# Die bonder for mixed-chip modules

## Who needs it, and why
Makers of power, sensor and radio modules put several kinds of bare die on one ceramic substrate. They want one machine in their line that picks dies from taped wafers or waffle packs and bonds them, with epoxy or solder.

## Targets
- 3,000 dies an hour from wafer to substrate, with epoxy
- Placed within 15 µm, at any angle
- Dies 2 to 10 mm square; four types on a substrate without an operator
- Bond force set from 0.2 to 5 N
- Solder work up to 380 °C
- Two shifts: 12 million dies a year

## What it must fit
- Line height 940 to 965 mm
- Carriers 340 mm long and 60, 135 or 210 wide, with a 4.1 mm pilot hole at mid-length and a pilot slot 150 mm to each side. The widest holds twelve 50.8 mm substrates: four columns 75 mm apart, three rows 60 apart
- 300 mm wafers on 400 mm film frames, in 13-slot cassettes; 50.8 mm waffle packs
- Floor space 1,400 wide by 1,500 deep, over handles and signal lamps but without the operator's screen and keyboard; 1,500 kg
- One 230 V, 16 A supply and air at 6 bar; no house vacuum
- Clean room, ISO class 7

## Safety and access
- No finger reaches a moving part through the conveyor openings (ISO 13857)
- The front opens at least 450 mm high, with under 60 N

## Business
- 150 machines a year, at a build cost of €120,000 each
- We are a mid-sized machine builder with machining, sheet-metal, welding and assembly shops. Suppliers offer mouldings, forgings, castings of every kind, extrusions, stampings, stonework, gears, springs, heat treatment, coatings and electronics.

# The design

## What 1.2 seconds must hold

3,000 dies an hour leave 1.2 s each. The head must fetch, measure, turn and press a die in that time, then stand still within microns. Heat, epoxy and wafer handling must not wait for it or disturb it.

**1. The wafer table runs under the conveyor.** A 440 mm table that brings a 300 mm wafer's dies to one pick point travels 296 mm and sweeps 736. If it stopped short of the conveyor, the line would move back about 203 mm. That adds 406 mm to each round trip, or 0.27 s at 1.5 m/s, and makes the machine 1,527 deep. So the dies lie at 866 mm and the carriers at 950. The price is a 150 mm head stroke.

**2. The cassette waits below the table.** Beside it, 736 + 382 = 1,118 mm would be needed. The width limit leaves 1,070 between two 120 mm side housings with 45 mm handles. A lift therefore works in a cut-out of the base. Parked, the cassette's top is 22 mm under the table's rails.

**3. The head moves and the hot substrate stays.** A moving stage would carry a 6.5 kg hot plate and its leads. An overhead gantry instead reaches wafer, tool bank, cameras and substrates. From pick point to stage centre is 285 mm in y. There and back takes 0.38 s at 1.5 m/s, and the 144 mm stroke to and from the wafer 0.29 s at 1 m/s. About 0.5 s remains for ramps, the descent to the substrate, camera, vacuum and pressing.

**4. Linear motors only where speed pays.** The 12 × 20 ball screw that drives the head's short stroke would have to turn 75 times a second in x. Over 700 mm, with a core of about 10 mm, it whirls at about 64. The gantry gets linear motors, two in x and one in y, with 0.1 µm scales. Wafer table and cassette lift get 100 W servos and 12 × 4 screws: 0.32 N m × 2π × 0.9 / 4 mm = 450 N at 200 mm/s. The table steps while the head is away, so the cost aim decides for screws there.

## What the head hangs from

**5. Granite below, cast iron above.** The base is granite 155 mm thick, about 410 kg (0.92 m² × 0.155 m × 2,900 kg/m³). It grows about 7 µm per metre and degree, against 12 for welded steel. It stands on four rubber pads, and its bolts pass through rubber bushes.

Two hollow iron columns carry a ribbed bridge from the rear. Front columns of the same 240 mm width would stand in the table's sweep. The cantilever has a price: when the carriage brakes with 210 N, the columns bend about 5 µm at drive height (105 N × 655³ / (3 × 115,000 × 17 × 10⁶), at the windowed section). The head must wait for this to settle.

## Picking and pressing a die

**6. Five ejector heads on a turret.** One fixed head would need an operator between die types. A cylinder lifts the chosen head 54 mm to the tape, and a cam raises its needles 1 mm above the cap. With the wafer 148 mm off centre, the 32 mm head still clears the table's 334 mm bore by 3 mm. Lowered, the heads pass 3 mm under the table's rails. Seven tool places serve the bond head.

**7. Force comes from a voice coil on flexures.** The z screw's friction would hide 0.2 N. The coil gives 12 N/A × 0.58 A = 7 N continuously. Two beryllium copper leaves guide it, each with two strips 38 long, 3 wide and 0.2 thick. Together they make 0.22 N/mm, or 0.11 N at the end of the 0.5 mm float. Their stress there is 3 × 128,000 × 0.2 × 0.5 / 38² = 27 MPa, and nothing slides through 12 million strokes a year.

**8. The die is measured from below.** The upward camera sees the die against four dots at 10 mm radius; a 10 mm die reaches only 7.1. A direct motor turns the spindle 360°, with vacuum through its bore and current through a slip ring.

## A cold place and a hot place on one line

**9. Epoxy is written on the next carrier.** A dispenser with its own three axes works while the head bonds. Pins locate the carrier twice, for two columns at a time. At the nearer position the two carriers are 12.5 mm apart.

**10. The hot plate is free to grow.** It is nickel-plated copper, 315 × 186 × 13. Plain copper would go soft at 425 °C, so the grade is C15715, which fine alumina keeps hard. Four 350 W heaters bring it to 425 °C in about 12 minutes, losses left out (6.5 kg × 385 × 405 K / 1,400 W). Its fixings, 159 mm from the centre, move out 1.1 mm; their slots allow 2. Steatite posts 14 mm high pass about 6 W each, and the steel bolts through them add to this. A polished shield and an air stream are there to protect the cylinders below; how warm these get isn't shown, and must be worked out against their seals' limit before release.

**11. Steel bands carry the carriers.** Polyurethane belts would not stand a carrier from the hot stage. Bands of 5 × 0.05 stainless steel bend over 24 mm wheels at about 400 MPa, and their 15 N tension adds 60. From the stage on, the rails stand back 1 mm each, because a hot carrier is 1.5 mm wider.

## Keeping hands out and the front open

**12. The hood rises on four-bar links with gas springs.** Hinged at its top edge, it would swing about 440 mm towards the operator. Polycarbonate guards leave an 8 mm slot at each conveyor port.

## How 150 a year are made

- **Frame:** sawn S235 tube and bar, welded and powder coated.
- **Covers:** 2 mm steel, laser-cut and folded with open corners. Stamping or moulding tools would be spread over too few machines.
- **Base:** granite sawn, milled with 20 mm inside corners, drilled for glued inserts and lapped.
- **Columns and bridge:** sand-cast GJL-300 with 1.5° draft. Column windows carry the core; the bridge's cells are open above. Both are stress-relieved and milled; the bridge's rail and column seats are ground in one plane.
- **Moving plates and brackets:** 6061, milled and in part anodised, with corners that suit the cutters.
- **Spindle, turret, ejector caps:** turned 303. Bond tools are 420, hardened and ground.
- **Flexures:** laser-cut strip.
- **Hot plate:** milled, gun-drilled for the heaters, top ground, nickel plated.

**Bought:** rails, screws, motors, scales, cylinders, cameras, clean-room cable chains, drives, computer, and a vacuum pump because the site has no vacuum.

## Order of assembly

1. Weld, coat and level the frame; fit the electrical plate, air plate, computer and pump.
2. Lower the granite, with its ejector, on to the pads.
3. Fit the cassette lift, then the wafer table.
4. Fit columns, conveyor with stations, and dispenser.
5. Lower the complete gantry on to the dowelled columns.
6. Fit side housings, sill, apron, rack, rear cover and roof.
7. Fit tools, hood and gas springs, console, door and panels.

## Check against the brief

- **3,000 dies an hour:** to be tested.
- **15 µm:** to be tested, above all settling after a y move.
- **Any angle:** met, ±180°.
- **Dies 2 to 10 mm:** to be tested. A 3 mm tip would overhang a 2 mm die, so the three fine tools have tips of 1.8 mm. These stay 0.1 mm inside the die's edge on each side, with a 0.4 mm wall round the 1 mm bore. They also press the larger dies for which the 8 mm bond tool is still too wide, and the test must show that those stay level.
- **Four types:** met, with five ejector heads and seven tools.
- **Bond force:** 5 N met (7 N continuous); 0.2 N to be tested.
- **380 °C:** to be tested, with the heat that reaches the head's magnet. The parts list says only copper for the hot plate, so the order must name the grade, C15715.
- **12 million dies a year:** to be tested.
- **Line height:** met, 950 mm.
- **Carriers:** 210 wide met; the dispenser reaches 2.1 mm past the outermost substrate edges in x and 2.6 mm in y. 60 and 135 missed so far: the rails adjust, but stage and dispensing table are change parts drawn only for 210. Both parts must be drawn for the narrow widths too, with shorter heaters than today's 180 mm. The needle's travel already suits them: a 50.8 mm substrate centred in a 60 carrier starts 4.6 mm from the front rail, and the y actuator reaches to 3 mm. The control must stop the needle at 4.5 mm, because the guide strip's lip takes up 4.
- **Frames, cassettes, waffle packs:** met. The cassette's lowest slot needs the lift's platform at 852 mm; it rises to 855, which leaves 3 mm for adjustment.
- **Floor space:** met, 1,250 × 1,324 mm; over the clamp of the console's arm it is 1,441 deep.
- **Mass:** to be weighed; machines of this class are quoted at 1,300 kg.
- **Supplies:** air met, at 5.5 bar. Current to be tested: the rating is 3,400 W / 230 V = 14.8 A, but the loads listed for the four circuits add up to 6 + 6.1 + 3 + 1 = 16.1 A. While the heaters are on, the control must therefore hold the drives to 4.7 A, and 4.7 + 6.1 + 3 + 1 = 14.8 A; this limit isn't in the model yet. This may slow solder work, and the draw must still be measured with the 24 V supply fully loaded.
- **Clean room:** to be tested.
- **Conveyor openings:** missed so far for the carrier, met for the belts. Their wheels stand 26 mm behind the slot's outer face, and the standard asks 20, so the idler's own slot in the rail ends where the wheel is 6 mm further out. The carrier itself passes through the port's slot. A finger can reach it there, hot after solder work, so a fixed tunnel must cover it from each port to the next machine; its length has to be worked out for the line. The model that follows has neither this tunnel nor the change parts for narrow carriers, and each of them holds up its release.
- **Front opening:** met, over 500 mm; hand force to be tested.
- **150 a year:** not shown; the hours for each machine must be added up and set against the shops' capacity.
- **€120,000:** not costed; the parts list must be priced first. Ball screws on the slow axes, shared bought units and covers without press tools serve it.

design.py (build123d, millimetres) builds the pieces and their assembly, and ends with product, the parts list, where each made piece names the folder of its shop programs. Its other words: bodies: what moves as one, the first standing still; joins: how the copies of a body hold; joints: a tree, each at 0 in the pose drawn; stops: copies that meet at the end of a range; loops: pins that close a linkage; couples: gears, screws, belts and cables; followers: pushed along until they touch; springs: their two ends; order: each copy with the way it comes from, and how far; show: about six seconds of the product at work; bends: pressed aside as the other moves; yearly: how many are made in a year; spec: the ratings, loads, sizes and flows of such a product; drives: what moves each axis; tools: tool points with their payload; harnesses: wires and cables with their ends, holds and runs, cut to length. Part 1 of 12:

FILE: design.py
"""Multi-chip die bonder. x runs along the conveyor, y from the front face to the rear, z from the floor.

Each module lists its sizes, its pieces, their screws and its axes. A screw is listed once, with the copies that it
passes and the copy that it enters; those pieces are drilled and tapped from that list. Cables and hoses are listed
last, in the same way: each gives the units that it joins their sockets, and the plates that it is tied to their holes.
"""
import math
from collections import defaultdict, namedtuple
from functools import cache, wraps

from build123d import *


# ---------------------------------------------------------------- main sizes
HALF, DEPTH = 580, 1225  # half the width; the depth
FLOOR, PLINTH = 100, 140  # underside of the frame; top of the plinth
BELT = (585, 625)  # the frame's top rail, which shows between the panels
DECK = 745  # top of the granite and of the sill
APRON_TOP = 870
OPENING = 460  # half the width between the arches
KNEE, SLOPE = 1235, 40  # height at which the front leans back; its lean
ARCH_Y, ARCH_Z = 775, 1000  # centre of arches and roof
ROOF_DROP = 35
SHEET, SEAM, FOLD = 2, 2, 18  # cover sheet; gap between covers; depth of their flanges
TRACK_Z = 950  # transport height of the board line
TAPE_Z = 865  # underside of the stretched wafer tape
PICK_X, PICK_Y = 80, 420  # axis of the working ejector head
TOOL_X, TOOL_Y, TOOL_Z = 30, 530, 1010  # tip of the bond tool as it stands
DIE_Z = TAPE_Z + 1  # where a tool takes a die
REACH_X, REACH_Y, REACH_Z = (-340, 320), (410, 800), (DIE_Z - 0.5, 1016)  # where the tip can go

X, Y, Z = Vector(1, 0, 0), Vector(0, 1, 0), Vector(0, 0, 1)
HOME, CUT, SIDES = Location(), Mode.SUBTRACT, (-1, 1)
REAR = Pos(0, DEPTH, 0) * Rot(Z=180)

# ---------------------------------------------------------------- materials and finishes
CREAM, BLACK, GREEN = "#eeebe2 paint", "black plastic", "#1fb583 paint"
FRAME_STEEL, COVER_STEEL = ("mild steel S235", CREAM), ("steel DC01", CREAM)
ZINC_SHEET, STAINLESS = ("galvanised steel DX51D", "zinc steel"), ("stainless steel 304", "stainless steel")
TURNED_STAINLESS = ("stainless steel 303", "stainless steel")
ALU, BLACK_ALU, CREAM_ALU = ("aluminium 6061-T6", "aluminium"), ("aluminium 6061-T6", "black anodised aluminium"), ("aluminium 6061-T6", CREAM)
IRON = ("cast iron GJL-300", "#3a3c3f paint")

# ---------------------------------------------------------------- standard screws
Thread = namedtuple("Thread", "pitch clear head key")
METRIC = {2.5: Thread(0.45, 2.9, 4.5, 2), 3: Thread(0.5, 3.4, 5.5, 2.5), 4: Thread(0.7, 4.5, 7, 3), 5: Thread(0.8, 5.5, 8.5, 4),
          6: Thread(1, 6.6, 10, 5), 8: Thread(1.25, 9, 13, 6), 10: Thread(1.5, 11, 16, 8), 12: Thread(1.75, 13.5, 18, 10), 16: Thread(2, 17.5, 24, 14)}
LENGTHS = {2.5: (6, 10), 3: (6, 8, 10, 12, 16, 20, 30), 4: (6, 10, 12, 16, 20, 25), 5: (12, 20, 25, 60), 6: (10, 20, 35), 8: (22, 35, 50), 10: (16,), 12: (55,)}  # kept in stock
CAP, BUTTON, FLUSH, GRUB = "ISO4762", "ISO7380", "ISO10642", "ISO4026"
INSERTS = {4: (10, 16), 6: (12, 20), 8: (14, 25), 12: (20, 35)}  # seat of a threaded insert in stone: diameter, depth
SCREW_NAMES = {CAP: "Cap screw", BUTTON: "Button screw", FLUSH: "Countersunk screw", GRUB: "Set screw"}

# ---------------------------------------------------------------- standard sockets: shells across, and how far they stand out
SHELLS, SHROUD = {"RJ45": (16, 14), "USB-A": (14.5, 7), "USB-B": (11, 10), "HDMI": (16.5, 7), "C13": (26, 18), "D-sub 9": (19, 11), "D-sub 15": (27, 11), "M8 3": (8,),
                  "pluggable 5.08 2": (12, 9), "pluggable 5.08 3": (17, 9), "pluggable 5.08 6": (32, 9), "pluggable 3.81 3": (13, 7.5), "JST PH 6": (16, 7), "Micro-Fit 2x3": (12, 9), "Micro-Fit 2x4": (15, 9)}, 5


# ---------------------------------------------------------------- features, used inside a BuildPart
def mid(centre, size):
    return (centre - size / 2, centre + size / 2)


def ends(span):
    """A span is (from, to), or one number for a size about zero."""
    return sorted(span) if isinstance(span, (tuple, list)) else mid(0, span)


def grid(xs, ys, zs):
    xs, ys, zs = (v if isinstance(v, (tuple, list)) else [v] for v in (xs, ys, zs))
    return [(x, y, z) for x in xs for y in ys for z in zs]


def row(count, pitch, centre=0):
    return [centre + (k - (count - 1) / 2) * pitch for k in range(count)]


def sin(angle):
    return math.sin(math.radians(angle))


def cos(angle):
    return math.cos(math.radians(angle))


def tan(angle):
    return math.tan(math.radians(angle))


def circle(radius, count, z, start=0):
    return [(radius * cos(start + 360 * k / count), radius * sin(start + 360 * k / count), z) for k in range(count)]


def facing(at, z_way, x_way=None):
    return Location(Plane(origin=at, z_dir=z_way, x_dir=x_way))


def point(frame, at):
    return (frame * Pos(Vector(at))).position


def heading(frame, way):
    return point(frame, way) - frame.position


def outline(points):
    """A closed sketch through (u, v) or (u, v, corner radius)."""
    corners = []
    for before, p, after in zip(points[-1:] + points, points, points[1:] + points):
        at, radius = Vector(*p[:2]), sum(p[2:])
        back, on = ((Vector(*q[:2]) - at).normalized() for q in (before, after))
        half = back.get_angle(on) / 2
        corners.append([at + back * (radius / tan(half)), at + (back + on).normalized() * (radius / sin(half) - radius), at + on * (radius / tan(half))] if radius else [at])
    with BuildSketch() as sketch:
        with BuildLine():
            for corner, following in zip(corners, corners[1:] + corners):
                if len(corner) > 1:
                    ThreePointArc(*corner)
                Line(corner[-1], following[0])
        make_face()
    return sketch.sketch


def prism(axis, span, section, mode=Mode.ADD):
    """A section extruded along "X" (drawn in y, z), "Y" (x, z) or "Z" (x, y)."""
    plane, way = {"X": (Plane.YZ, X), "Y": (Plane.XZ, Y), "Z": (Plane.XY, Z)}[axis]
    start, end = ends(span)
    sketch = outline(section) if isinstance(section, list) else section
    extrude(sketch.moved(Pos(way * start) * Location(plane)), amount=end - start, dir=way, mode=mode)


def block(x, y, z, mode=Mode.ADD, r=0, along="Z"):
    """A box between three spans; r rounds the edges that run along one axis."""
    spans = dict(zip("XYZ", map(ends, (x, y, z))))
    if r:
        length = spans.pop(along)
        (u0, u1), (v0, v1) = spans.values()
        return prism(along, length, [(u0, v0, r), (u1, v0, r), (u1, v1, r), (u0, v1, r)], mode)
    with Locations(tuple(sum(s) / 2 for s in spans.values())):
        Box(*(b - a for a, b in spans.values()), mode=mode)


def rod(d, starts, way, length, mode=Mode.ADD):
    with Locations(*[facing(p, way) for p in (starts if isinstance(starts, list) else [starts])]):
        Cylinder(d / 2, length, align=(Align.CENTER, Align.CENTER, Align.MIN), mode=mode)


def bore(d, starts, way, length):
    rod(d, starts, way, length, CUT)


def disc(d, z, hole=0):
    """A round step on the z axis."""
    rod(d, (0, 0, min(z)), Z, abs(z[1] - z[0]))
    if hole:
        bore(hole, (0, 0, min(z)), Z, abs(z[1] - z[0]))


def turned(profile, mode=Mode.ADD):
    """A profile of (diameter, z) or (diameter, z, corner radius), revolved about z."""
    revolve(outline([(p[0] / 2, *p[1:]) for p in profile]).moved(Location(Plane.XZ)), Axis.Z, mode=mode)


def hexagon(flats, z, mode=Mode.ADD):
    prism("Z", z, [p[:2] for p in circle(flats / 2 / cos(30), 6, 0)], mode)


def box_tube(axis, length, wide, high, wall):
    with BuildSketch() as section:
        RectangleRounded(wide, high, 1.5 * wall)
        RectangleRounded(wide - 2 * wall, high - 2 * wall, 0.5 * wall, mode=CUT)
    prism(axis, length, section.sketch)


def turns(line):
    """For each point of an open line: the mitre to its left, and 1 where it turns left, -1 right."""
    ways = [(Vector(*b[:2]) - Vector(*a[:2])).normalized() for a, b in zip(line, line[1:])]
    return [(Z.cross(a + b) / (1 + a.dot(b)), math.copysign(1, a.cross(b).Z)) for a, b in zip([ways[0], *ways], [*ways, ways[-1]])]


def beside(line, distance):
    """The line that runs so far to the left of an open line, with concentric corners."""
    return [(p[0] + m.X * distance, p[1] + m.Y * distance, *[r - hand * distance for r in p[2:]]) for p, (m, hand) in zip(line, turns(line))]


def folded(axis, span, line, thick):
    """Sheet that lies left of a line (right, if thick is negative); corners without a radius bend at one thickness."""
    line = [p if len(p) > 2 or k in (0, len(line) - 1) else (*p, abs(thick) * (2 if hand * thick > 0 else 1))
            for k, (p, (_, hand)) in enumerate(zip(line, turns(line)))]
    prism(axis, span, line + beside(line, thick)[::-1])


def pan(x, z, left=FOLD, right=FOLD, bottom=FOLD, top=FOLD, thick=SHEET):
    """A panel with its face on y = 0 and flanges of these depths folded toward +y; the corners are open."""
    (x0, x1), (z0, z1), bend = ends(x), ends(z), 2 * thick
    flat_x, flat_z = (x0 + bend * bool(left), x1 - bend * bool(right)), (z0 + bend * bool(bottom), z1 - bend * bool(top))
    block(flat_x, (0, thick), flat_z)
    for axis, span, edge, inward, deep in (("Z", flat_z, x0, 1, left), ("Z", flat_z, x1, -1, right), ("X", flat_x, z0, 1, bottom), ("X", flat_x, z1, -1, top)):
        if deep:
            line = [(edge + 2 * bend * inward, 0), (edge, 0), (edge, deep)]
            folded(axis, span, line if axis == "Z" else [p[::-1] for p in line], thick * (-inward if axis == "Z" else inward))


def bent_rod(d, points, radius, mode=Mode.ADD):
    with BuildLine() as path:
        FilletPolyline(*points, radius=radius)
    with BuildSketch(Plane(origin=points[0], z_dir=Vector(points[1]) - Vector(points[0]))) as section:
        Circle(d / 2)
    sweep(section.sketch, path.wire(), mode=mode)


def belt_loop(d1, d2, apart, thick, z):
    """A belt round two wheels, the first at the origin and the second on +x."""
    lean = math.degrees(math.asin((d1 - d2) / 2 / apart))
    with BuildSketch() as loop:
        for grow, mode in ((thick, Mode.ADD), (0, CUT)):
            r1, r2 = d1 / 2 + grow, d2 / 2 + grow
            a, b = (r1 * sin(lean), r1 * cos(lean)), (apart + r2 * sin(lean), r2 * cos(lean))
            with BuildLine():
                Line(a, b)
                ThreePointArc(b, (apart + r2, 0), (b[0], -b[1]))
                Line((b[0], -b[1]), (a[0], -a[1]))
                ThreePointArc((a[0], -a[1]), (-r1, 0), a)
            make_face(mode=mode)
    prism("Z", z, loop.sketch)


# ---------------------------------------------------------------- the parts list, with places, holes and screws
Drilling = namedtuple("Drilling", "kind d at way depth pitch")  # kind: clear, counterbore, countersink, thread, core or seat; in the piece's frame
Fixing = namedtuple("Fixing", "screws holds way length via", defaults=[()])  # via: further moves that lead a screw out of a closed room
PIECES, PLACES, BODY, HOLES, SOCKETS = {}, defaultdict(list), {}, defaultdict(dict), defaultdict(dict)
FIXINGS, JOINS, JOINTS, DRIVES, COUPLES, LOOPS, STOPS, FOLLOWERS, SPRINGS = ([] for _ in range(9))


def one(name):
    """The copy of that name; a piece's name alone means its first copy."""
    return name if name in BODY else f"{name}-1"


def every(piece):
    return [f"{piece}-{k + 1}" for k in range(len(PLACES[piece]))]


def place_of(name):
    piece, _, number = one(name).rpartition("-")
    return PLACES[piece][int(number) - 1]


def put(piece, at, body="frame"):
    PLACES[piece].append(at if isinstance(at, Location) else Pos(*at))
    BODY[every(piece)[-1]] = body
    return every(piece)[-1]


def drill(holes):
    """Cuts a piece's screw holes."""
    cutters = []
    for h in holes:
        plane = Plane(origin=h.at, z_dir=h.way)
        cutters.append(Solid.make_cone(h.d / 2, h.d / 2 - h.depth, h.depth, plane) if h.kind == "countersink" else Solid.make_cylinder(h.d / 2, h.depth, plane))
    if cutters:
        add(cutters, mode=CUT)


def shroud(mouth, size):
    """A socket's shell, round or oblong, behind its mouth."""
    with Locations(mouth):
        for wall, mode in ((0, Mode.ADD), (1, CUT)):
            if len(size) == 1:
                Cylinder(size[0] / 2 - 1.5 * wall, SHROUD, align=(Align.CENTER, Align.CENTER, Align.MAX), mode=mode)
            else:
                Box(size[0] - 2 * wall, size[1] - 2 * wall, SHROUD - 2 * wall, align=(Align.CENTER, Align.CENTER, Align.MAX), mode=mode)


def listed(entry, at, body):
    """Enters make_<piece> in the parts list, places its copies, and gives it its sockets and the holes of its screws as its last features."""
    def enter(function):
        piece = function.__name__.removeprefix("make_").replace("_", " ").capitalize()
        PIECES[piece] = entry
        for k, place in enumerate(at if isinstance(at, list) else [at]):
            put(piece, place, body if isinstance(body, str) else body[k])

        @cache
        @wraps(function)
        def finished():
            blank = function()
            with BuildPart() as p:
                add(blank)
                for mouth, size in SOCKETS[piece].values():
                    shroud(mouth, size)
                drill(HOLES[piece].values())
            return p.part
        return finished
    return enter


def made(stock, at=HOME, body="frame", **more):
    return listed({"material": stock[0], "finish": stock[1], **more}, at, body)


def bought(name, material, finish, grams, at=None, body="frame", **more):
    return listed({"bought": name, "material": material, "finish": finish, "grams": grams, **more}, [] if at is None else at, body)


def thread(d, pitch, z0, z1, male=True):
    return {"male": male, "d": d, "pitch": pitch, "from": [0, 0, z0], "to": [0, 0, z1]}


def hole(name, kind, d, at, way, depth, pitch=None):
    """Notes a hole, given in the machine's frame, on that copy's piece. A thread is coarse unless its pitch is given."""
    own = place_of(name).inverse()
    at, way = (tuple(round(v, 11) + 0.0 for v in vector) for vector in (point(own, at), heading(own, way)))
    HOLES[one(name).rpartition("-")[0]][(kind, d, *(round(v, 2) for v in (*at, *way)))] = Drilling(kind, d, at, way, round(depth, 2), pitch or kind == "thread" and METRIC[d].pitch)


def tap(name, d, at, way, bite, pitch=None):
    """A tapped hole for a screw that enters by bite; in stone, a glued insert."""
    pitch, entry = pitch or METRIC[d].pitch, PIECES[one(name).rpartition("-")[0]]
    if entry.get("material") == "granite":
        hole(name, "seat", INSERTS[d][0], at, way, INSERTS[d][1])
        insert = put(f"Insert m{d}", facing(at, way), BODY[one(name)])
        join("glue", insert, name)
        return hole(insert, "thread", d, at, way, INSERTS[d][1] - 3)
    if "bought" in entry:
        return hole(name, "thread", d, at, way, bite + 0.6)
    hole(name, "thread", d, at, way, math.ceil(bite + 1.5 * pitch), pitch)
    hole(name, "core", round(d - pitch, 2), at, way, math.ceil(bite + 1.5 * pitch) + math.ceil(2 * pitch))


def screws(d, through, into, points, way, grip, frame=HOME, sink=0, deep=None, head=CAP, via=(), clamps=(), clear=None):
    """Screws that start at these points, pass grip of the copies through, and enter into by deep at most (2 d if left out). clear: the holes, if not ISO 273 medium."""
    through = [one(n) for n in ([through] if isinstance(through, str) else through)]
    length = max(n for n in LENGTHS[d] if n <= grip - sink + (deep or 2 * d) + 1e-6)
    piece, way, names = f"{SCREW_NAMES[head]} M{d}x{length}", heading(frame, way), []
    PIECES[piece] = {"bought": f"{head} M{d}x{length}"}
    for start in (point(frame, p) for p in points):
        names.append(put(piece, facing(start + way * sink, -way), BODY[one(into)]))
        for name in through:
            hole(name, "clear", clear or METRIC[d].clear, start, way, grip)
        if sink:
            hole(through[0], "counterbore", METRIC[d].head + (0.5 if d < 5 else 1), start, way, sink)
        if head == FLUSH:
            hole(through[0], "countersink", 2.24 * d, start, way, 0.62 * d)
        tap(into, d, start + way * grip, way, length + sink - grip)
    FIXINGS.append(Fixing(names, {*through, *clamps, one(into)}, -way, length + sink, via))
    return names


def set_screw(d, length, into, shaft, tip, way, wall, frame=HOME, via=()):
    """A set screw whose tip bears on a shaft, through so much wall."""
    piece, tip, way = f"{SCREW_NAMES[GRUB]} M{d}x{length}", point(frame, tip), heading(frame, way)
    PIECES[piece] = {"bought": f"{GRUB} M{d}x{length}"}
    name = put(piece, facing(tip - way * length, -way), BODY[one(into)])
    hole(into, "thread", d, tip - way * wall, way, wall + d / 3)
    FIXINGS.append(Fixing([name], {one(into), one(shaft)}, -way, wall, via))
    return name


def join(how, first, second):
    """Joins copy to copy; a piece's name stands for all its copies, in pairs or each to the one other."""
    first, second = ([n] if n in BODY else every(n) for n in (first, second))
    JOINS.extend([a, second[k * len(second) // len(first)], how] for k, a in enumerate(first))


def joint(name, kind, on, moves, at, axis, span=None, **more):
    JOINTS.append({"name": name, "type": kind, "on": on, "moves": moves, "at": at, "axis": axis, **({"range": list(span)} if span else {}), **more})


def drive(name, case, output, rated, peak, speed, brake=False):
    DRIVES.append({"joint": name, "by": [one(case), one(output)], "rated": rated, "peak": peak, "speed": speed, "brake": brake})


def stop(name, at, moving, fixed):
    STOPS.append({"joint": name, "at": at, "between": [one(moving), one(fixed)]})


@cache
def make_screw(standard, d, length):
    size = METRIC[d]
    tip = [(0, -length), (0.8 * d, -length), (d, 0.1 * d - length)]
    profile, top, key = {CAP: ([(d, 0), (size.head, 0), (size.head, d), (0, d)], d, size.key),
                         BUTTON: ([(d, 0), (1.9 * d, 0), (1.9 * d, 0.1 * d), (1.5 * d, 0.38 * d), (0.85 * d, 0.55 * d), (0, 0.55 * d)], 0.55 * d, 0.62 * d),
                         FLUSH: ([(d, -0.62 * d), (2.24 * d, 0), (0, 0)], 0, 0.62 * d),
                         GRUB: ([(d, 0), (0, 0)], 0, d / 2)}[standard]
    with BuildPart() as p:
        turned(tip + profile)
        hexagon(key, (top - 0.4 * d, top), CUT)
    return p.part


# ================================================================ welded frame
POST_X, POST_Y, POST = 530, (50, DEPTH - 50), (100, 60)
BAY = POST_X - POST[0] / 2  # half the width between the posts
BAY_Y = (POST_Y[0] + POST[1] / 2, POST_Y[1] - POST[1] / 2)
FRAME_FACE = POST_Y[0] - POST[1] / 2  # the panels' room in front of the posts
BELT_BAR, BEARER, BEARER_TOP, FOOT_PLATE = 40, 80, 570, 20
TUBE_WALL, BEARER_WALL, MULLION_WALL, FLOOR_SHEET, PLATE = 4, 5, 3, 3, 6
POST_WINDOW = (80, (56, 126))  # cables leave the hollow post here
MULLION_X, MULLION_NOTCH = -25, (15, 400)  # so much is cut from its side, from this height up, for the cassette to pass
LOCK_Y, LOCK_Z = (112, DEPTH - 112), 365  # fasteners of the lower side panels
ARM_X, ARM_Y = -497, -105  # pivot of the console arm


@made(FRAME_STEEL, [Pos(s * POST_X, y, FLOOR) * Rot(Z=turn) for s in SIDES for y, turn in zip(POST_Y, (0, 180))])
def make_post():
    with BuildPart() as p:
        box_tube("Z", (0, BELT[0] - FLOOR), *POST, TUBE_WALL)
        block(POST_WINDOW[0], (0, POST[1]), POST_WINDOW[1], CUT, r=8, along="Y")
    return p.part


@made(FRAME_STEEL, grid([-POST_X, POST_X], POST_Y, FLOOR))
def make_foot_plate():
    with BuildPart() as p:
        block(64, POST[1], (-FOOT_PLATE, 0))
    return p.part


@made(FRAME_STEEL, grid(0, [BELT_BAR / 2, DEPTH - BELT_BAR / 2], sum(BELT) / 2))
def make_belt_bar():
    with BuildPart() as p:
        block(2 * HALF, BELT_BAR, BELT_BAR)
    return p.part


@made(FRAME_STEEL, grid([s * (HALF - BELT_BAR / 2) for s in SIDES], DEPTH / 2, sum(BELT) / 2))
def make_belt_tube():
    with BuildPart() as p:
        box_tube("Y", DEPTH - 2 * BELT_BAR, BELT_BAR, BELT_BAR, TUBE_WALL)
    return p.part


@made(FRAME_STEEL, grid(0, [FRAME_FACE / 2, DEPTH - FRAME_FACE / 2], FLOOR))
def make_plinth_bar():
    with BuildPart() as p:
        block(2 * HALF, FRAME_FACE, (0, PLINTH - FLOOR))
    return p.part


@made(FRAME_STEEL, grid(0, POST_Y, (FLOOR + PLINTH) / 2))
def make_cross_tube():
    with BuildPart() as p:
        box_tube("X", 2 * BAY, POST[1], PLINTH - FLOOR, TUBE_WALL)
    return p.part


@made(FRAME_STEEL, grid([s * (BAY + BEARER / 2) for s in SIDES], DEPTH / 2, (FLOOR + PLINTH) / 2))
def make_side_tube():
    with BuildPart() as p:
        box_tube("Y", BAY_Y[1] - BAY_Y[0], BEARER, PLINTH - FLOOR, TUBE_WALL)
    return p.part


@made(FRAME_STEEL, grid([s * (BAY + BEARER / 2) for s in SIDES], DEPTH / 2, BEARER_TOP - BEARER / 2))
def make_bearer():
    with BuildPart() as p:
        box_tube("Y", BAY_Y[1] - BAY_Y[0], BEARER, BEARER, BEARER_WALL)
    return p.part


@made(FRAME_STEEL, (MULLION_X, FRAME_FACE + 20, PLINTH))
def make_mullion():
    with BuildPart() as p:
        box_tube("Z", (0, BELT[0] - PLINTH), 120, 40, MULLION_WALL)
        block((-60, MULLION_NOTCH[0] - 60), 40, (MULLION_NOTCH[1] - PLINTH, BELT[0]), CUT)
    return p.part


CABINET_FLOOR = FLOOR + 10


@made(FRAME_STEEL, (0, DEPTH / 2, CABINET_FLOOR))
def make_cabinet_floor():
    with BuildPart() as p:
        block(2 * BAY, BAY_Y[1] - BAY_Y[0], (-FLOOR_SHEET, 0))
    return p.part


@made(FRAME_STEEL, [Pos(s * (HALF - SHEET - 5), y, LOCK_Z) * Rot(X=turn) for s in SIDES for y, turn in zip(BAY_Y, (0, 180))])
def make_panel_lug():
    with BuildPart() as p:
        block(10, (0, 50), 40)
    return p.part


@made(FRAME_STEEL, (-520, SHEET, BELT[1]))
def make_arm_anchor():
    with BuildPart() as p:
        block(100, (0, 30), (0, 75))
    return p.part


@bought("steel levelling foot M16 x 100, base 90, 1500 kg, with lock nut", "steel", "chrome", 653, grid([-POST_X, POST_X], POST_Y, 0), threads=[thread(16, 2, 36, 136)])
def make_levelling_foot():
    with BuildPart() as p:
        turned([(0, 0), (90, 0), (90, 9, 3), (44, 20), (30, 26), (16, 26), (16, 136), (0, 136)])
        hexagon(24, (26, 36))
        hexagon(24, (FLOOR - FOOT_PLATE - 14.8, FLOOR - FOOT_PLATE))
    return p.part


tap("Foot plate", 16, (-POST_X, POST_Y[0], FLOOR), -Z, FOOT_PLATE + 2)
for welded in ("Foot plate", "Panel lug"):
    join("weld", welded, "Post")
for n, post in enumerate(every("Post")):
    for rail in ("Belt bar", "Plinth bar", "Cross tube"):
        join("weld", f"{rail}-{n % 2 + 1}", post)
    for rail in ("Belt tube", "Side tube", "Bearer"):
        join("weld", f"{rail}-{n // 2 + 1}", post)
for pair in (("Mullion", "Cross tube-1"), ("Mullion", "Belt bar-1"), ("Arm anchor", "Belt bar-1"), ("Cross tube", "Cabinet floor"), ("Side tube", "Cabinet floor")):
    join("weld", *pair)

# ================================================================ cabinet door and panels
PANEL_Z = (PLINTH + SEAM, BELT[0] - SEAM)
DOOR_X, DOOR_PIVOT, DOOR_SWING = (3 - HALF, -76), (12 - HALF, 10), 100
LATCH_X, LATCH_Z, TONGUE_Y = -117, 360, (60, 64)
PANEL_SCREW_Z = (160, 562)
FRONT_SCREWS, REAR_SCREWS = grid([22, 510], 0, PANEL_SCREW_Z), grid([-510, 510], 0, PANEL_SCREW_Z)
FLANK = [Pos(s * HALF, DEPTH / 2, 0) * Rot(Z=90 * s) for s in SIDES]  # frames of the left and right faces
PLUGS = grid([-105, 138, 295], 0, 142)  # spare cable entries
FANS, FAN_CUT = [(-120, 0, 260), (330, 0, 430)], 177  # the lower one blows in
REAR_VENT, VENT_PITCH, VENT_HOLE = (-60, 550), 10, 7  # a perforated strip under the rear panel's top edge
INLET_X, INLET_Y, INLET_TOP = (-BAY, -265), 34, 285  # the fixed plate that the supplies enter by
MAINS_INLET, AIR_INLET = (-309, INLET_Y, 217), (-449, INLET_Y, 250)
DOOR_PIN, LINK_PIN, HUB_PIN = 6, 8, 12
SHOULDER_SCREWS = {"Door pivot": (DOOR_PIN, 4, 5), "Hood pivot": (LINK_PIN, 7, 6), "Link pivot": (HUB_PIN, 25, 8), "Stage bolt": (6, 25, 5)}  # shoulder, its length, thread


def shoulder_screw(piece):
    d, length, size = SHOULDER_SCREWS[piece]
    with BuildPart() as p:
        turned([(0, -length - 6), (size, -length - 6), (size, -length), (d - 0.04, -length), (d - 0.04, 0), (1.6 * d, 0), (1.6 * d, 4.5), (0, 4.5)])
        hexagon(d / 2, (2, 4.5), CUT)
    return p.part


def pivot_entry(piece):
    d, length, size = SHOULDER_SCREWS[piece]
    return bought(f"shoulder screw {d} x {length}, M{size} x 6", "steel", "stainless steel", round(d * d * (length + 14) / 162), threads=[thread(size, METRIC[size].pitch, -length, -length - 6)])


def pivot(piece, carries, into, seat, way, via=()):
    """A shoulder screw whose shoulder bears on into at seat."""
    _, length, size = SHOULDER_SCREWS[piece]
    name = put(piece, facing(Vector(seat) - way * length, -way), BODY[one(into)])
    tap(into, size, seat, way, 6)
    FIXINGS.append(Fixing([name], {*map(one, carries), one(into)}, -way, length + 6, via))


@pivot_entry("Door pivot")
def make_door_pivot():
    return shoulder_screw("Door pivot")


@made(COVER_STEEL, body="door")
def make_door():
    with BuildPart() as p:
        pan(DOOR_X, PANEL_Z, left=12, right=FRAME_FACE)
        block(mid(LATCH_X, 32), (0, SHEET), mid(LATCH_Z, 56), CUT)
        bore(DOOR_PIN, (*DOOR_PIVOT, PLINTH), Z, BELT[0] - PLINTH)
    return p.part


@bought("nylon washer 6.2 x 11 x 2", "PA6", "white plastic", 0.2, (*DOOR_PIVOT, PLINTH))
def make_door_washer():
    with BuildPart() as p:
        disc(11, (0, SEAM), hole=6.2)
    return p.part


LATCH = "flush lift-and-turn latch with lock, 40 x 80"


@bought(LATCH, "zinc", "chrome", 150, (LATCH_X, 0, LATCH_Z), "door")
def make_latch_case():
    with BuildPart() as p:
        block(40, (-6, 0), 80, r=5, along="Y")
        block(31.6, (0, 24), 55.6)
        block(26, (-6, 8), (-4, 25), CUT)
        rod(18, (0, -6, -18), -Y, 2)
        block(2, (-8, -4), mid(-18, 9), CUT)
        bore(8.1, (0, 0, 10), Y, 24)
    return p.part


@bought(LATCH, "zinc", "black paint", 45, (LATCH_X, 0, LATCH_Z + 10), "latch")
def make_latch_spindle():
    with BuildPart() as p:
        rod(24, (0, 3, 0), Y, 5)
        block(8, (-5, 3), 22)
        rod(8, (0, 8, 0), Y, TONGUE_Y[1] - 8.2)
        rod(12, (0, 24, 0), Y, 3)
        for side in SIDES:
            block(8, TONGUE_Y, (side * 3, side * 4), CUT)
    return p.part


@made(("structural steel S355", "zinc steel"), (LATCH_X, TONGUE_Y[0], LATCH_Z + 10), "latch")
def make_latch_tongue():
    thick = TONGUE_Y[1] - TONGUE_Y[0]
    with BuildPart() as p:
        block((-9, 48), (0, thick), 18, r=4, along="Y")
        block(8.2, (0, thick), 6.1, CUT, r=1, along="Y")
    return p.part


@made(COVER_STEEL)
def make_front_panel():
    with BuildPart() as p:
        pan((DOOR_X[1] + 4, HALF - 1), PANEL_Z)
    return p.part


@made(COVER_STEEL, REAR)
def make_rear_panel():
    with BuildPart() as p:
        pan(2 * HALF - 2, PANEL_Z, bottom=0)
        for x, _, z in FANS:
            block(mid(x, FAN_CUT), (0, SHEET), mid(z, FAN_CUT), CUT)
        block(INLET_X, (0, SHEET), (FLOOR, INLET_TOP), CUT, r=5, along="Y")
        with BuildSketch() as vent, Locations(REAR_VENT), GridLocations(VENT_PITCH, VENT_PITCH, 28, 4):
            Rectangle(VENT_HOLE, VENT_HOLE)
        prism("Y", (0, SHEET), vent.sketch, CUT)
    return p.part


@made(COVER_STEEL, REAR * Pos(0, INLET_Y + SHEET, 0) * Rot(Z=180))
def make_inlet_plate():
    with BuildPart() as p:
        pan([-x for x in INLET_X], (PLINTH, INLET_TOP), left=32, right=32, bottom=0, top=32)
        bore(20.3, [(-x, 0, z) for x, _, z in (MAINS_INLET, AIR_INLET)], Y, SHEET)
    return p.part


@made(FRAME_STEEL, [face * facing(Vector(p) + Y * SHEET, Y) for face, points in ((HOME, FRONT_SCREWS), (REAR, REAR_SCREWS)) for p in points])
def make_panel_spacer():
    with BuildPart() as p:
        disc(12, (0, FRAME_FACE - SHEET))
    return p.part


@made(COVER_STEEL, FLANK)
def make_cabinet_side():
    with BuildPart() as p:
        pan(BAY_Y[1] - BAY_Y[0] - 2 * SEAM, (FLOOR + 1, BELT[0] - 5), left=0, right=0)
        bore(25, PLUGS, Y, SHEET)
    return p.part


def snap_arms(cut_out, high):
    """Two barbed arms that catch behind a sheet whose face is on y = 0."""
    for side in SIDES:
        prism("Z", high, [(side * (cut_out / 2 + x), y) for x, y in ((-1, 0), (-0.1, 0), (-0.1, SHEET), (0.4, SHEET), (-0.4, 9), (-1, 9))])


def hole_plug(d):
    with BuildPart() as p:
        turned([(0, -1.5), (d, -1.5), (d + 3, 0), (d - 0.2, 0), (d - 0.2, SHEET), (d + 0.8, SHEET), (d - 1, 7), (d - 2, 7), (d - 2, 0), (0, 0)])
        block(1, d + 1, (0, 7), CUT)
        block(d + 1, 1, (0, 7), CUT)
    return p.part


@bought("push-in hole plug 25", "LDPE", BLACK, 2, [face * facing(p, Y) for face in FLANK for p in PLUGS])
def make_entry_plug():
    return hole_plug(25)


@bought("flat snap-in filter fan 204 x 204, 105 m3/h, 230 V 19 W", "ABS", "light grey plastic", 1100, [REAR * Pos(*at) for at in FANS])
def make_filter_fan():
    with BuildPart() as p:
        block(204, (-12, 0), 204, r=8, along="Y")
        block(FAN_CUT - 8, (0, 30), FAN_CUT - 0.2)
        snap_arms(FAN_CUT, 60)
        block(120, (30, 90), 120, r=8, along="Y")
        bore(114, (0, 34, 0), Y, 56)
        for z in row(10, 17):
            block(170, (-12, -4), mid(z, 9), CUT)
    return p.part


def panel_nut(d, flats, high):
    with BuildPart() as p:
        hexagon(flats, (-high, 0))
        bore(d, (0, 0, 0), -Z, high)
    return p.part


@bought("cable gland M20 for the mains lead", "PA6", "grey plastic", 12, REAR * facing(MAINS_INLET, -Y), threads=[thread(20, 1.5, 0, -10)])
def make_mains_gland():
    with BuildPart() as p:
        turned([(0, -10), (20, -10), (20, 5), (23, 5), (23, 24, 5), (0, 24)])
        hexagon(24, (0, 5))
        bore(11, (0, 0, -10), Z, 34)
    return p.part


@bought("bulkhead push-in fitting 8, M20", "brass", "nickel", 45, REAR * facing(AIR_INLET, -Y), threads=[thread(20, 1.5, 0, -22)])
def make_air_inlet():
    with BuildPart() as p:
        disc(20, (-22, 0))
        hexagon(24, (0, 8))
        disc(14, (8, 13))
        bore(8, (0, 0, -22), Z, 35)
    return p.part


@bought("panel nut M20 x 1.5", "PA6", BLACK, 2, threads=[thread(20, 1.5, 0, -4, False)])
def make_panel_nut():
    return panel_nut(20, 25, 4)


INLET_NUTS = [put("Panel nut", REAR * facing(Vector(p) + Y * SHEET, -Y)) for p in (MAINS_INLET, AIR_INLET)]
pivot("Door pivot", ["Door", "Door washer"], "Plinth bar", (*DOOR_PIVOT, PLINTH), -Z)
pivot("Door pivot", ["Door"], "Belt bar", (*DOOR_PIVOT, BELT[0]), Z)
screws(4, "Door", "Latch case", grid(LATCH_X, SHEET, mid(LATCH_Z, 68)), -Y, SHEET, deep=4, head=BUTTON)
screws(4, [], "Latch spindle", [(LATCH_X, TONGUE_Y[1], LATCH_Z + 10)], -Y, 0.2, head=BUTTON, via=[Y * 80], clamps=["Latch tongue-1"])
for n, (at, post) in enumerate(zip(FRONT_SCREWS + REAR_SCREWS, ("Mullion-1", "Mullion-1", "Post-3", "Post-3", "Post-4", "Post-4", "Post-2", "Post-2"))):
    panel, face = ("Front panel", HOME) if n < len(FRONT_SCREWS) else ("Rear panel", REAR)
    join("weld", f"Panel spacer-{n + 1}", panel)
    screws(5, [panel, f"Panel spacer-{n + 1}"], post, [at], Y, FRAME_FACE, face, deep=5, head=BUTTON)
for n, (side, y) in enumerate((s, y) for s in SIDES for y in LOCK_Y):
    screws(10, f"Cabinet side-{n // 2 + 1}", f"Panel lug-{n + 1}", [(side * HALF, y, LOCK_Z)], X * -side, SHEET, deep=14, head=BUTTON)
join("snap", "Filter fan", "Rear panel")
join("snap", "Entry plug", "Cabinet side")
joint("door", "hinge", "frame", "door", (*DOOR_PIVOT, PLINTH), -Z, (0, DOOR_SWING), after={"latch": 90}, holds_by="hand")
joint("latch", "hinge", "door", "latch", (LATCH_X, 0, LATCH_Z + 10), Y, (0, 90), holds_by=["Latch case-1", "Latch spindle-1"])

# ================================================================ arches, roof and upper covers
ARCH_R = ARCH_Y * cos(SLOPE) + (KNEE - ARCH_Z) * sin(SLOPE)  # tangent to the sloping front
ROOF_R = ARCH_R - ROOF_DROP
ARCH_X, ARCH_WIDE, ARCH_FOOT = (OPENING + HALF) / 2, HALF - OPENING, BELT[1] + PLATE
ROOF_FRONT, ROOF_REAR = -26, 35  # where the curves run out straight, in degrees from the crown
RACK_Y, RACK_Z, LEDGE_Y, LEDGE_Z = 422, (1464, 1596), 235, 1443
LINK_SLOT = (445, 453), 336  # the hood's links rise between these x, as far back as this y
RACK_PLATES = (162, 112, 112, 240, 56, 56, 162)  # widths, from the left
RACK_X = [sum(RACK_PLATES[:k]) + (wide - sum(RACK_PLATES)) / 2 for k, wide in enumerate(RACK_PLATES)]
REGULATOR_X, REGULATOR_Z = 336, 1560
RIM = 4  # thick enough for the threads of the side panels' screws
PORT_Y, PORT_TOP = (545, 900), 985  # the conveyor's port
PORT_FRAME = (PORT_Y[0] - 20, PORT_Y[1] + 20), (DECK - 20, PORT_TOP + 20)  # carries the port's guard, behind the side panel
HANDLE_Y, HANDLE_Z, HANDLE_SPAN = (315, 1110), 1350, 96
SWITCH_Z, STRAP_AT = 872, (33, -60, 0)  # main switch; the wrist strap's socket, from it
RECESS_AT, RECESS_D = (145, 1195), 34  # in each arch's inner cheek; the pivot plate is its floor
DASH = facing((-ARCH_X, 0, KNEE), Vector(0, -cos(SLOPE), sin(SLOPE)), X)  # the left slope: y runs up it from the knee
STOP_AT, BUTTON_AT = 305, (245, 195, 145)


def on_tangent(radius, angle, y):
    """The point at y of the tangent that touches the arch's circle so many degrees behind the crown."""
    return (y, ARCH_Z + (radius - (y - ARCH_Y) * sin(angle)) / cos(angle))


def crown(radius, start, end):
    """The corner between two tangents, with the radius that rounds it."""
    reach = radius / cos((end - start) / 2)
    return (ARCH_Y + reach * sin((start + end) / 2), ARCH_Z + reach * cos((start + end) / 2), radius)


def arch_line(inset, front_z, rear_z):
    return beside([(0, front_z), (0, KNEE, 80), crown(ARCH_R, SLOPE - 90, ROOF_REAR), on_tangent(ARCH_R, ROOF_REAR, DEPTH), (DEPTH, rear_z)], -inset)


def arch_band():
    folded("X", ARCH_WIDE, arch_line(0, BELT[1] + SEAM, BELT[1] + SEAM), -SHEET)


@made(COVER_STEEL, (-ARCH_X, 0, 0))
def make_left_band():
    with BuildPart() as p:
        arch_band()
        slope = Pos(ARCH_X, 0, 0) * DASH
        bore(22.3, [point(slope, (0, s, 0)) for s in (STOP_AT, *BUTTON_AT)], heading(slope, -Z), SHEET)
        block(54, (0, SHEET), mid(SWITCH_Z, 54), CUT)
        bore(10, (STRAP_AT[0], 0, SWITCH_Z + STRAP_AT[1]), Y, SHEET)
    return p.part


@made(COVER_STEEL, (ARCH_X, 0, 0))
def make_right_band():
    with BuildPart() as p:
        arch_band()
    return p.part


@made(COVER_STEEL, grid([s * (OPENING + SHEET / 2) for s in SIDES], 0, 0))
def make_arch_wall():
    """The inner cheek, cut away under the roof and behind the hood's pivots."""
    inner, back = ROOF_R - 15, DEPTH - 40
    with BuildPart() as p:
        prism("X", SHEET, arch_line(SHEET, 705, ARCH_FOOT) + [
            (back, ARCH_FOOT), on_tangent(inner, ROOF_REAR, back), crown(inner, ROOF_FRONT, ROOF_REAR), on_tangent(inner, ROOF_FRONT, RACK_Y + 28),
            (RACK_Y + 28, 1425), (300, 1425, 20), (270, 1205, 60), (190, 1100, 150), (205, DECK + 5), (45, DECK + 5), (45, 705)])
        bore(RECESS_D, (-SHEET, *RECESS_AT), X, 2 * SHEET)
    return p.part


@made(COVER_STEEL, grid([s * (HALF - SHEET - RIM / 2) for s in SIDES], 0, 0))
def make_arch_rim():
    with BuildPart() as p:
        prism("X", RIM, arch_line(SHEET, ARCH_FOOT, ARCH_FOOT))
        prism("X", RIM, arch_line(34, DECK, DECK), CUT)
        block(RIM, *PORT_FRAME, r=8, along="X")
        block(RIM, PORT_Y, (DECK, PORT_TOP), CUT, r=8, along="X")
    return p.part


@made(FRAME_STEEL, grid([s * (HALF - 20) for s in SIDES], DEPTH / 2, BELT[1]))
def make_arch_foot():
    with BuildPart() as p:
        block(36, DEPTH - 90, (0, ARCH_FOOT - BELT[1]))
    return p.part


@made(COVER_STEEL, grid([s * (HALF - SHEET / 2) for s in SIDES], 0, 0))
def make_side_panel():
    low = DECK + 4
    with BuildPart() as p:
        prism("X", SHEET, arch_line(SHEET + SEAM, low, low) + [(PORT_Y[1], low), (PORT_Y[1], PORT_TOP, 8), (PORT_Y[0], PORT_TOP, 8), (PORT_Y[0], low)])
    return p.part


@made(COVER_STEEL, grid([s * (HALF - SHEET / 2) for s in SIDES], DEPTH / 2, BELT[1]))
def make_side_sill():
    with BuildPart() as p:
        block(SHEET, DEPTH - 2 * (SHEET + SEAM), (SEAM, DECK + SEAM - BELT[1]))
    return p.part


@bought("bow handle 96 x 45, bar 12, M5", "aluminium", "dark grey paint", 52, [facing((s * HALF, y, HANDLE_Z), X * s, Z) for s in SIDES for y in HANDLE_Y])
def make_side_handle():
    with BuildPart() as p:
        bent_rod(12, [(-HANDLE_SPAN / 2, 0, 0), (-HANDLE_SPAN / 2, 0, 39), (HANDLE_SPAN / 2, 0, 39), (HANDLE_SPAN / 2, 0, 0)], 18)
    return p.part


@made(COVER_STEEL)
def make_front_sill():
    with BuildPart() as p:
        pan(2 * OPENING, (BELT[1], DECK), left=30, right=30, bottom=36)
    return p.part


APRON_PORTS, APRON_HOLES = grid([-36, 304], 0, 848), grid([-26, 217, 293, 431], 0, 764)
OPTION_HOLES = [*grid([-354, -250], 0, 767), *grid(378, 0, [781, 817, 826]), (357, 0, 809)]  # for fittings that are ordered apart


@made(COVER_STEEL)
def make_apron():
    with BuildPart() as p:
        pan(2 * OPENING, (DECK + SEAM, APRON_TOP), left=30, right=30, top=30)
        bore(20, APRON_PORTS, Y, SHEET)
        bore(12, APRON_HOLES, Y, SHEET)
        bore(4, OPTION_HOLES, Y, SHEET)
    return p.part


@bought("push-in hole plug 20", "LDPE", BLACK, 1.5, [facing(p, Y) for p in APRON_PORTS])
def make_large_plug():
    return hole_plug(20)


@bought("push-in hole plug 12", "LDPE", BLACK, 0.6, [facing(p, Y) for p in APRON_HOLES])
def make_small_plug():
    return hole_plug(12)


@made(COVER_STEEL, (0, RACK_Y, 0))
def make_rack_frame():
    with BuildPart() as p:
        pan(2 * OPENING, (LEDGE_Z, RACK_Z[1] + 6), left=26, right=26, bottom=0, top=0)
        seat = [(y - RACK_Y, z) for y, z in (on_tangent(ROOF_R - SHEET, ROOF_FRONT, RACK_Y + v) for v in (0, 28))]
        folded("X", 2 * OPENING - 4 * SHEET, [(0, RACK_Z[1]), *seat], -SHEET)
        for x, wide in zip(RACK_X, RACK_PLATES):
            block(mid(x, wide - 16), (0, SHEET), (RACK_Z[0] + 14, RACK_Z[1] - 14), CUT)
    return p.part


def rack_plate(wide):
    block(wide - 1, SHEET, (0, RACK_Z[1] - RACK_Z[0]))


def rack_places(wide):
    return [Pos(x, RACK_Y - SHEET / 2, RACK_Z[0]) * Rot(Z=180 * (x > 300)) for x, w in zip(RACK_X, RACK_PLATES) if w == wide]


@made(COVER_STEEL, rack_places(RACK_PLATES[0]))
def make_regulator_plate():
    with BuildPart() as p:
        rack_plate(RACK_PLATES[0])
        bore(20.3, (-REGULATOR_X - RACK_X[0], -SHEET, REGULATOR_Z - RACK_Z[0]), Y, 2 * SHEET)
    return p.part


@made(COVER_STEEL, rack_places(RACK_PLATES[1]))
def make_medium_blank():
    with BuildPart() as p:
        rack_plate(RACK_PLATES[1])
    return p.part


@made(COVER_STEEL, rack_places(RACK_PLATES[3]))
def make_wide_blank():
    with BuildPart() as p:
        rack_plate(RACK_PLATES[3])
    return p.part


@made(COVER_STEEL, rack_places(RACK_PLATES[4]))
def make_narrow_blank():
    with BuildPart() as p:
        rack_plate(RACK_PLATES[4])
    return p.part


@bought("precision air regulator M5, 0.05 to 4 bar, panel mount", "aluminium", BLACK, 140, [facing((s * REGULATOR_X, RACK_Y, REGULATOR_Z), -Y, X) for s in SIDES],
        threads=[thread(20, 1.5, 0, 8)])
def make_dispense_regulator():
    with BuildPart() as p:
        block(35, 35, (-55, 0), r=4)
        turned([(0, 0), (20, 0), (20, 8), (18, 8), (18, 20, 2), (0, 20)])
    return p.part


REGULATOR_NUTS = [put("Panel nut", facing((s * REGULATOR_X, RACK_Y - SHEET, REGULATOR_Z), Y, X)) for s in SIDES]


@made(COVER_STEEL, (0, RACK_Y, LEDGE_Z))
def make_ledge():
    """Closes the gap behind the hood's top edge, from arch to arch, but for a slot of 8 at each end, 50 from the gantry's way."""
    front, back, edge = LEDGE_Y - RACK_Y, LINK_SLOT[1] - RACK_Y, LINK_SLOT[0][0]
    with BuildPart() as p:
        folded("X", 2 * OPENING - 2, [(0, 19), (0, -SHEET), (front + 8, -SHEET)], -SHEET)
        folded("X", 2 * (edge - 10), [(back, -SHEET), (front, -SHEET), (front, 16)], -SHEET)
        for side in SIDES:
            notch = [(edge - 4, front + 8), (edge, front + 20), (edge, back, 2), (OPENING, back), (OPENING, front + 8)]
            prism("Z", (-SHEET, 0), [(side * q[0], *q[1:]) for q in notch], CUT)
    return p.part


@made(FRAME_STEEL, [Pos(0, 0, LEDGE_Z - SHEET / 2) * Rot(Y=turn) for turn in (180, 0)])
def make_link_guide():
    """The outer side of the links' slot"""
    (_, edge), back = LINK_SLOT
    with BuildPart() as p:
        prism("Z", PLATE, [(OPENING, LEDGE_Y), (OPENING, back - 1), (edge, back - 1), (edge, LEDGE_Y + 12), (edge + 3, LEDGE_Y)])
    return p.part

@made(COVER_STEEL)
def make_roof():
    nose = on_tangent(ROOF_R, ROOF_FRONT, RACK_Y - 12)
    with BuildPart() as p:
        folded("X", 2 * OPENING - 2, [(nose[0], nose[1] - 12), nose, crown(ROOF_R, ROOF_FRONT, ROOF_REAR), on_tangent(ROOF_R, ROOF_REAR, DEPTH)], -SHEET)
    return p.part


@made(COVER_STEEL, REAR, inside="#3a3c3f paint")
def make_rear_cover():
    seat = [(DEPTH - y, z) for y, z in (on_tangent(ROOF_R - SHEET, ROOF_REAR, DEPTH - v) for v in (0, 28))]
    with BuildPart() as p:
        pan(2 * OPENING, (BELT[1] + SEAM, seat[0][1] - 12), left=30, right=30, top=0)
        folded("X", 2 * OPENING - 4 * SHEET, [(0, seat[0][1] - 20), *seat], -SHEET)
        with BuildSketch() as vents, Locations(*[(x, z) for x in row(4, 190) for band in (820, 1420) for z in row(6, 14, band)]):  # let the stage's heat out
            SlotOverall(160, 6)
        prism("Y", (0, SHEET), vents.sketch, CUT)
    return p.part


ACCESSORY_X, ACCESSORY_Z = -178, 660
TOWER = Pos(-ARCH_X, DEPTH + 35, 1500)  # foot of the signal tower's pole
BACKED, BACKED_HOLES = [Pos(ACCESSORY_X, 0, ACCESSORY_Z), TOWER * Pos(0, -35, 20) * Rot(Z=180)], (mid(0, 52), mid(0, 45))


@made(FRAME_STEEL, [at * Pos(0, SHEET, 0) for at in BACKED])
def make_backing_plate():
    with BuildPart() as p:
        block(70, (0, PLATE), 58, r=4, along="Y")
    return p.part


@made(CREAM_ALU, (ACCESSORY_X, 0, ACCESSORY_Z))
def make_accessory_bracket():
    """A socket for the pole of a microscope or lamp."""
    with BuildPart() as p:
        prism("Z", 66, [(-38, 0), (38, 0), (38, -20, 2), (16, -20, 6.5), (12, -38, 3), (-12, -38, 3), (-16, -20, 6.5), (-38, -20, 2)])
        bore(16, (0, -21, 33), -Z, 55)
    return p.part


for n, side in enumerate(SIDES, 1):
    wall, rim, inward = f"Arch wall-{n}", f"Arch rim-{n}", X * -side
    for pair in ((f"Link guide-{n}", wall), (wall, "Left band" if side < 0 else "Right band"), (rim, "Left band" if side < 0 else "Right band"), (f"Arch foot-{n}", rim)):
        join("weld", *pair)
    screws(6, f"Arch foot-{n}", f"Belt tube-{n}", grid(side * (HALF - BELT_BAR / 2), row(3, 450, DEPTH / 2 - 60), ARCH_FOOT), -Z, ARCH_FOOT - BELT[1], deep=8, via=[Z * 420, Y * 60, inward * -60])
    edge = [(20, 800), (20, 1180), (ARCH_Y, ARCH_Z + ARCH_R - 20), (DEPTH - 20, 1560), (DEPTH - 20, 800)]
    screws(4, f"Side panel-{n}", rim, [(side * HALF, y, z) for y, z in edge], inward, SHEET, deep=4, head=BUTTON)
    screws(4, f"Side sill-{n}", rim, grid(side * HALF, [130, 320], row(3, 42, 684)) + [(side * HALF, DEPTH - 60, 684)], inward, SHEET, deep=4, head=BUTTON)
    for handle in every("Side handle")[2 * n - 2:2 * n]:
        screws(5, f"Side panel-{n}", handle, grid(mid(0, HANDLE_SPAN), 0, -SHEET), Z, SHEET, place_of(handle))
    for cover, y, heights in (("Front sill", 20, [725]), ("Apron", 20, [775, 845]), ("Rack frame", RACK_Y + 16, [1470, 1580]), ("Rear cover", DEPTH - 20, [790, 1140, 1490])):
        screws(4, wall, cover, grid(side * (OPENING + SHEET), y, heights), inward, SHEET, deep=4, head=BUTTON,
               via=[inward * -130] if cover == "Rack frame" else [inward * -75, Y * -70] if y > RACK_Y else [Z * 40, Y * 120])
screws(5, "Front sill", "Belt bar", grid(row(3, 380), 27, BELT[1] + SHEET), -Z, SHEET)
for plate, wide in zip(("Regulator plate", "Medium blank", "Wide blank", "Narrow blank"), dict.fromkeys(RACK_PLATES)):
    for name in every(plate):
        across = mid(place_of(name).position.X, wide - 16)
        screws(3, name, "Rack frame", grid(across, RACK_Y - SHEET, [RACK_Z[0] + 7, RACK_Z[1] - 7]), Y, SHEET, deep=4, head=BUTTON)
screws(4, "Ledge", "Rack frame", grid(row(3, 390), RACK_Y - SHEET, LEDGE_Z + 11), Y, SHEET, deep=4, head=BUTTON)
for seat, angle, y in (("Rack frame", ROOF_FRONT, RACK_Y + 15), ("Rear cover", ROOF_REAR, DEPTH - 15)):
    screws(4, "Roof", seat, grid(row(3, 400), *on_tangent(ROOF_R, angle, y)), Vector(0, -sin(angle), -cos(angle)), SHEET, deep=4, head=BUTTON)
screws(5, ["Accessory bracket", "Front sill"], "Backing plate-1", grid(BACKED_HOLES[0], -20, BACKED_HOLES[1]), Y, 20 + SHEET, BACKED[0], sink=8, deep=6)
join("weld", "Backing plate-1", "Front sill")
join("weld", "Backing plate-2", "Left band")
join("snap", "Large plug", "Apron")
join("snap", "Small plug", "Apron")

# ================================================================ switches and signal tower
DASH_TOP = DASH * Pos(0, 0, SHEET)
SWITCH_FACE = facing((-ARCH_X, -SHEET, SWITCH_Z), -Y, X)
LAMP_Z, LAMP_HIGH = 378, 43
LAMPS_TOP = LAMP_Z + 3 * LAMP_HIGH
GROMMET_BORE, GROMMET_HOLE, GROMMET_LIP = 12, 18, 22


@made(("aluminium 5052-H32", GREEN), DASH)
def make_button_plate():
    with BuildPart() as p:
        block(96, (60, 352), (0, SHEET), r=7)
        bore(22.3, grid(0, (STOP_AT, *BUTTON_AT), 0), Z, SHEET)
    return p.part


@made(("aluminium 5052-H32", GREEN), SWITCH_FACE)
def make_switch_plate():
    with BuildPart() as p:
        block(96, (-98, 50), (-SHEET, 0), r=7)
        block(48, 48, (-SHEET, 0), CUT)
        bore(8.2, STRAP_AT, -Z, SHEET)
    return p.part


@bought("yellow guard collar for a 22 mm stop button", "PA6", "#f2b200 plastic", 18, DASH_TOP * Pos(0, STOP_AT, 0))
def make_stop_collar():
    with BuildPart() as p:
        turned([(22.3, 0), (72, 0), (72, 30), (67, 30), (67, 1), (22.3, 1)])
        block(44, (-40, 0), (6, 30), CUT)
    return p.part


STOP_BUTTON = "emergency stop operator for a screw-on contact block, 22 mm, mushroom 40, latching"


@bought(STOP_BUTTON, "PA6", BLACK, 14, DASH_TOP * Pos(0, STOP_AT, 1), threads=[thread(22, 1.5, 0, -16)])
def make_stop_button_body():
    with BuildPart() as p:
        disc(22, (-16, 0))
        disc(29.5, (0, 11))
        bore(16.1, (0, 0, 11), -Z, 20)
    return p.part


@bought(STOP_BUTTON, "PA6", "red plastic", 14, DASH_TOP * Pos(0, STOP_AT, 1), "stop button")
def make_stop_button_head():
    with BuildPart() as p:
        turned([(0, -4), (16, -4), (16, 20), (40, 24), (40, 38, 7), (0, 39)])
    return p.part


def lit_button():
    with BuildPart() as p:
        turned([(0, -16), (22, -16), (22, 0), (29.5, 0), (29.5, 10), (24, 11), (23, 14), (0, 15)])
    return p.part


def button_entry(colour, finish, k):
    return bought(f"lit push button 22 mm, {colour}, LED 24 V", "PC", finish, 16, DASH_TOP * Pos(0, BUTTON_AT[k], 0), threads=[thread(22, 1.5, 0, -16)])


@button_entry("yellow", "#f2a900 plastic", 0)
def make_halt_button():
    return lit_button()


@button_entry("green", "#04795a plastic", 1)
def make_start_button():
    return lit_button()


@button_entry("blue", "#1559c7 plastic", 2)
def make_reset_button():
    return lit_button()


@bought("screw-on contact block for a 22 mm operator, 2 contacts, 24 V 3 A", "PA6", "grey plastic", 32, [DASH * Pos(0, s, -SHEET) for s in (STOP_AT, *BUTTON_AT)],
        threads=[thread(22, 1.5, 0, -14, False)])
def make_contact_block():
    with BuildPart() as p:
        disc(29, (-14, 0), hole=22)
        block(30, 38, (-44, -14), r=2)
    return p.part


MAIN_SWITCH = "main switch 3-pole 25 A, lockable, front 66 x 66"
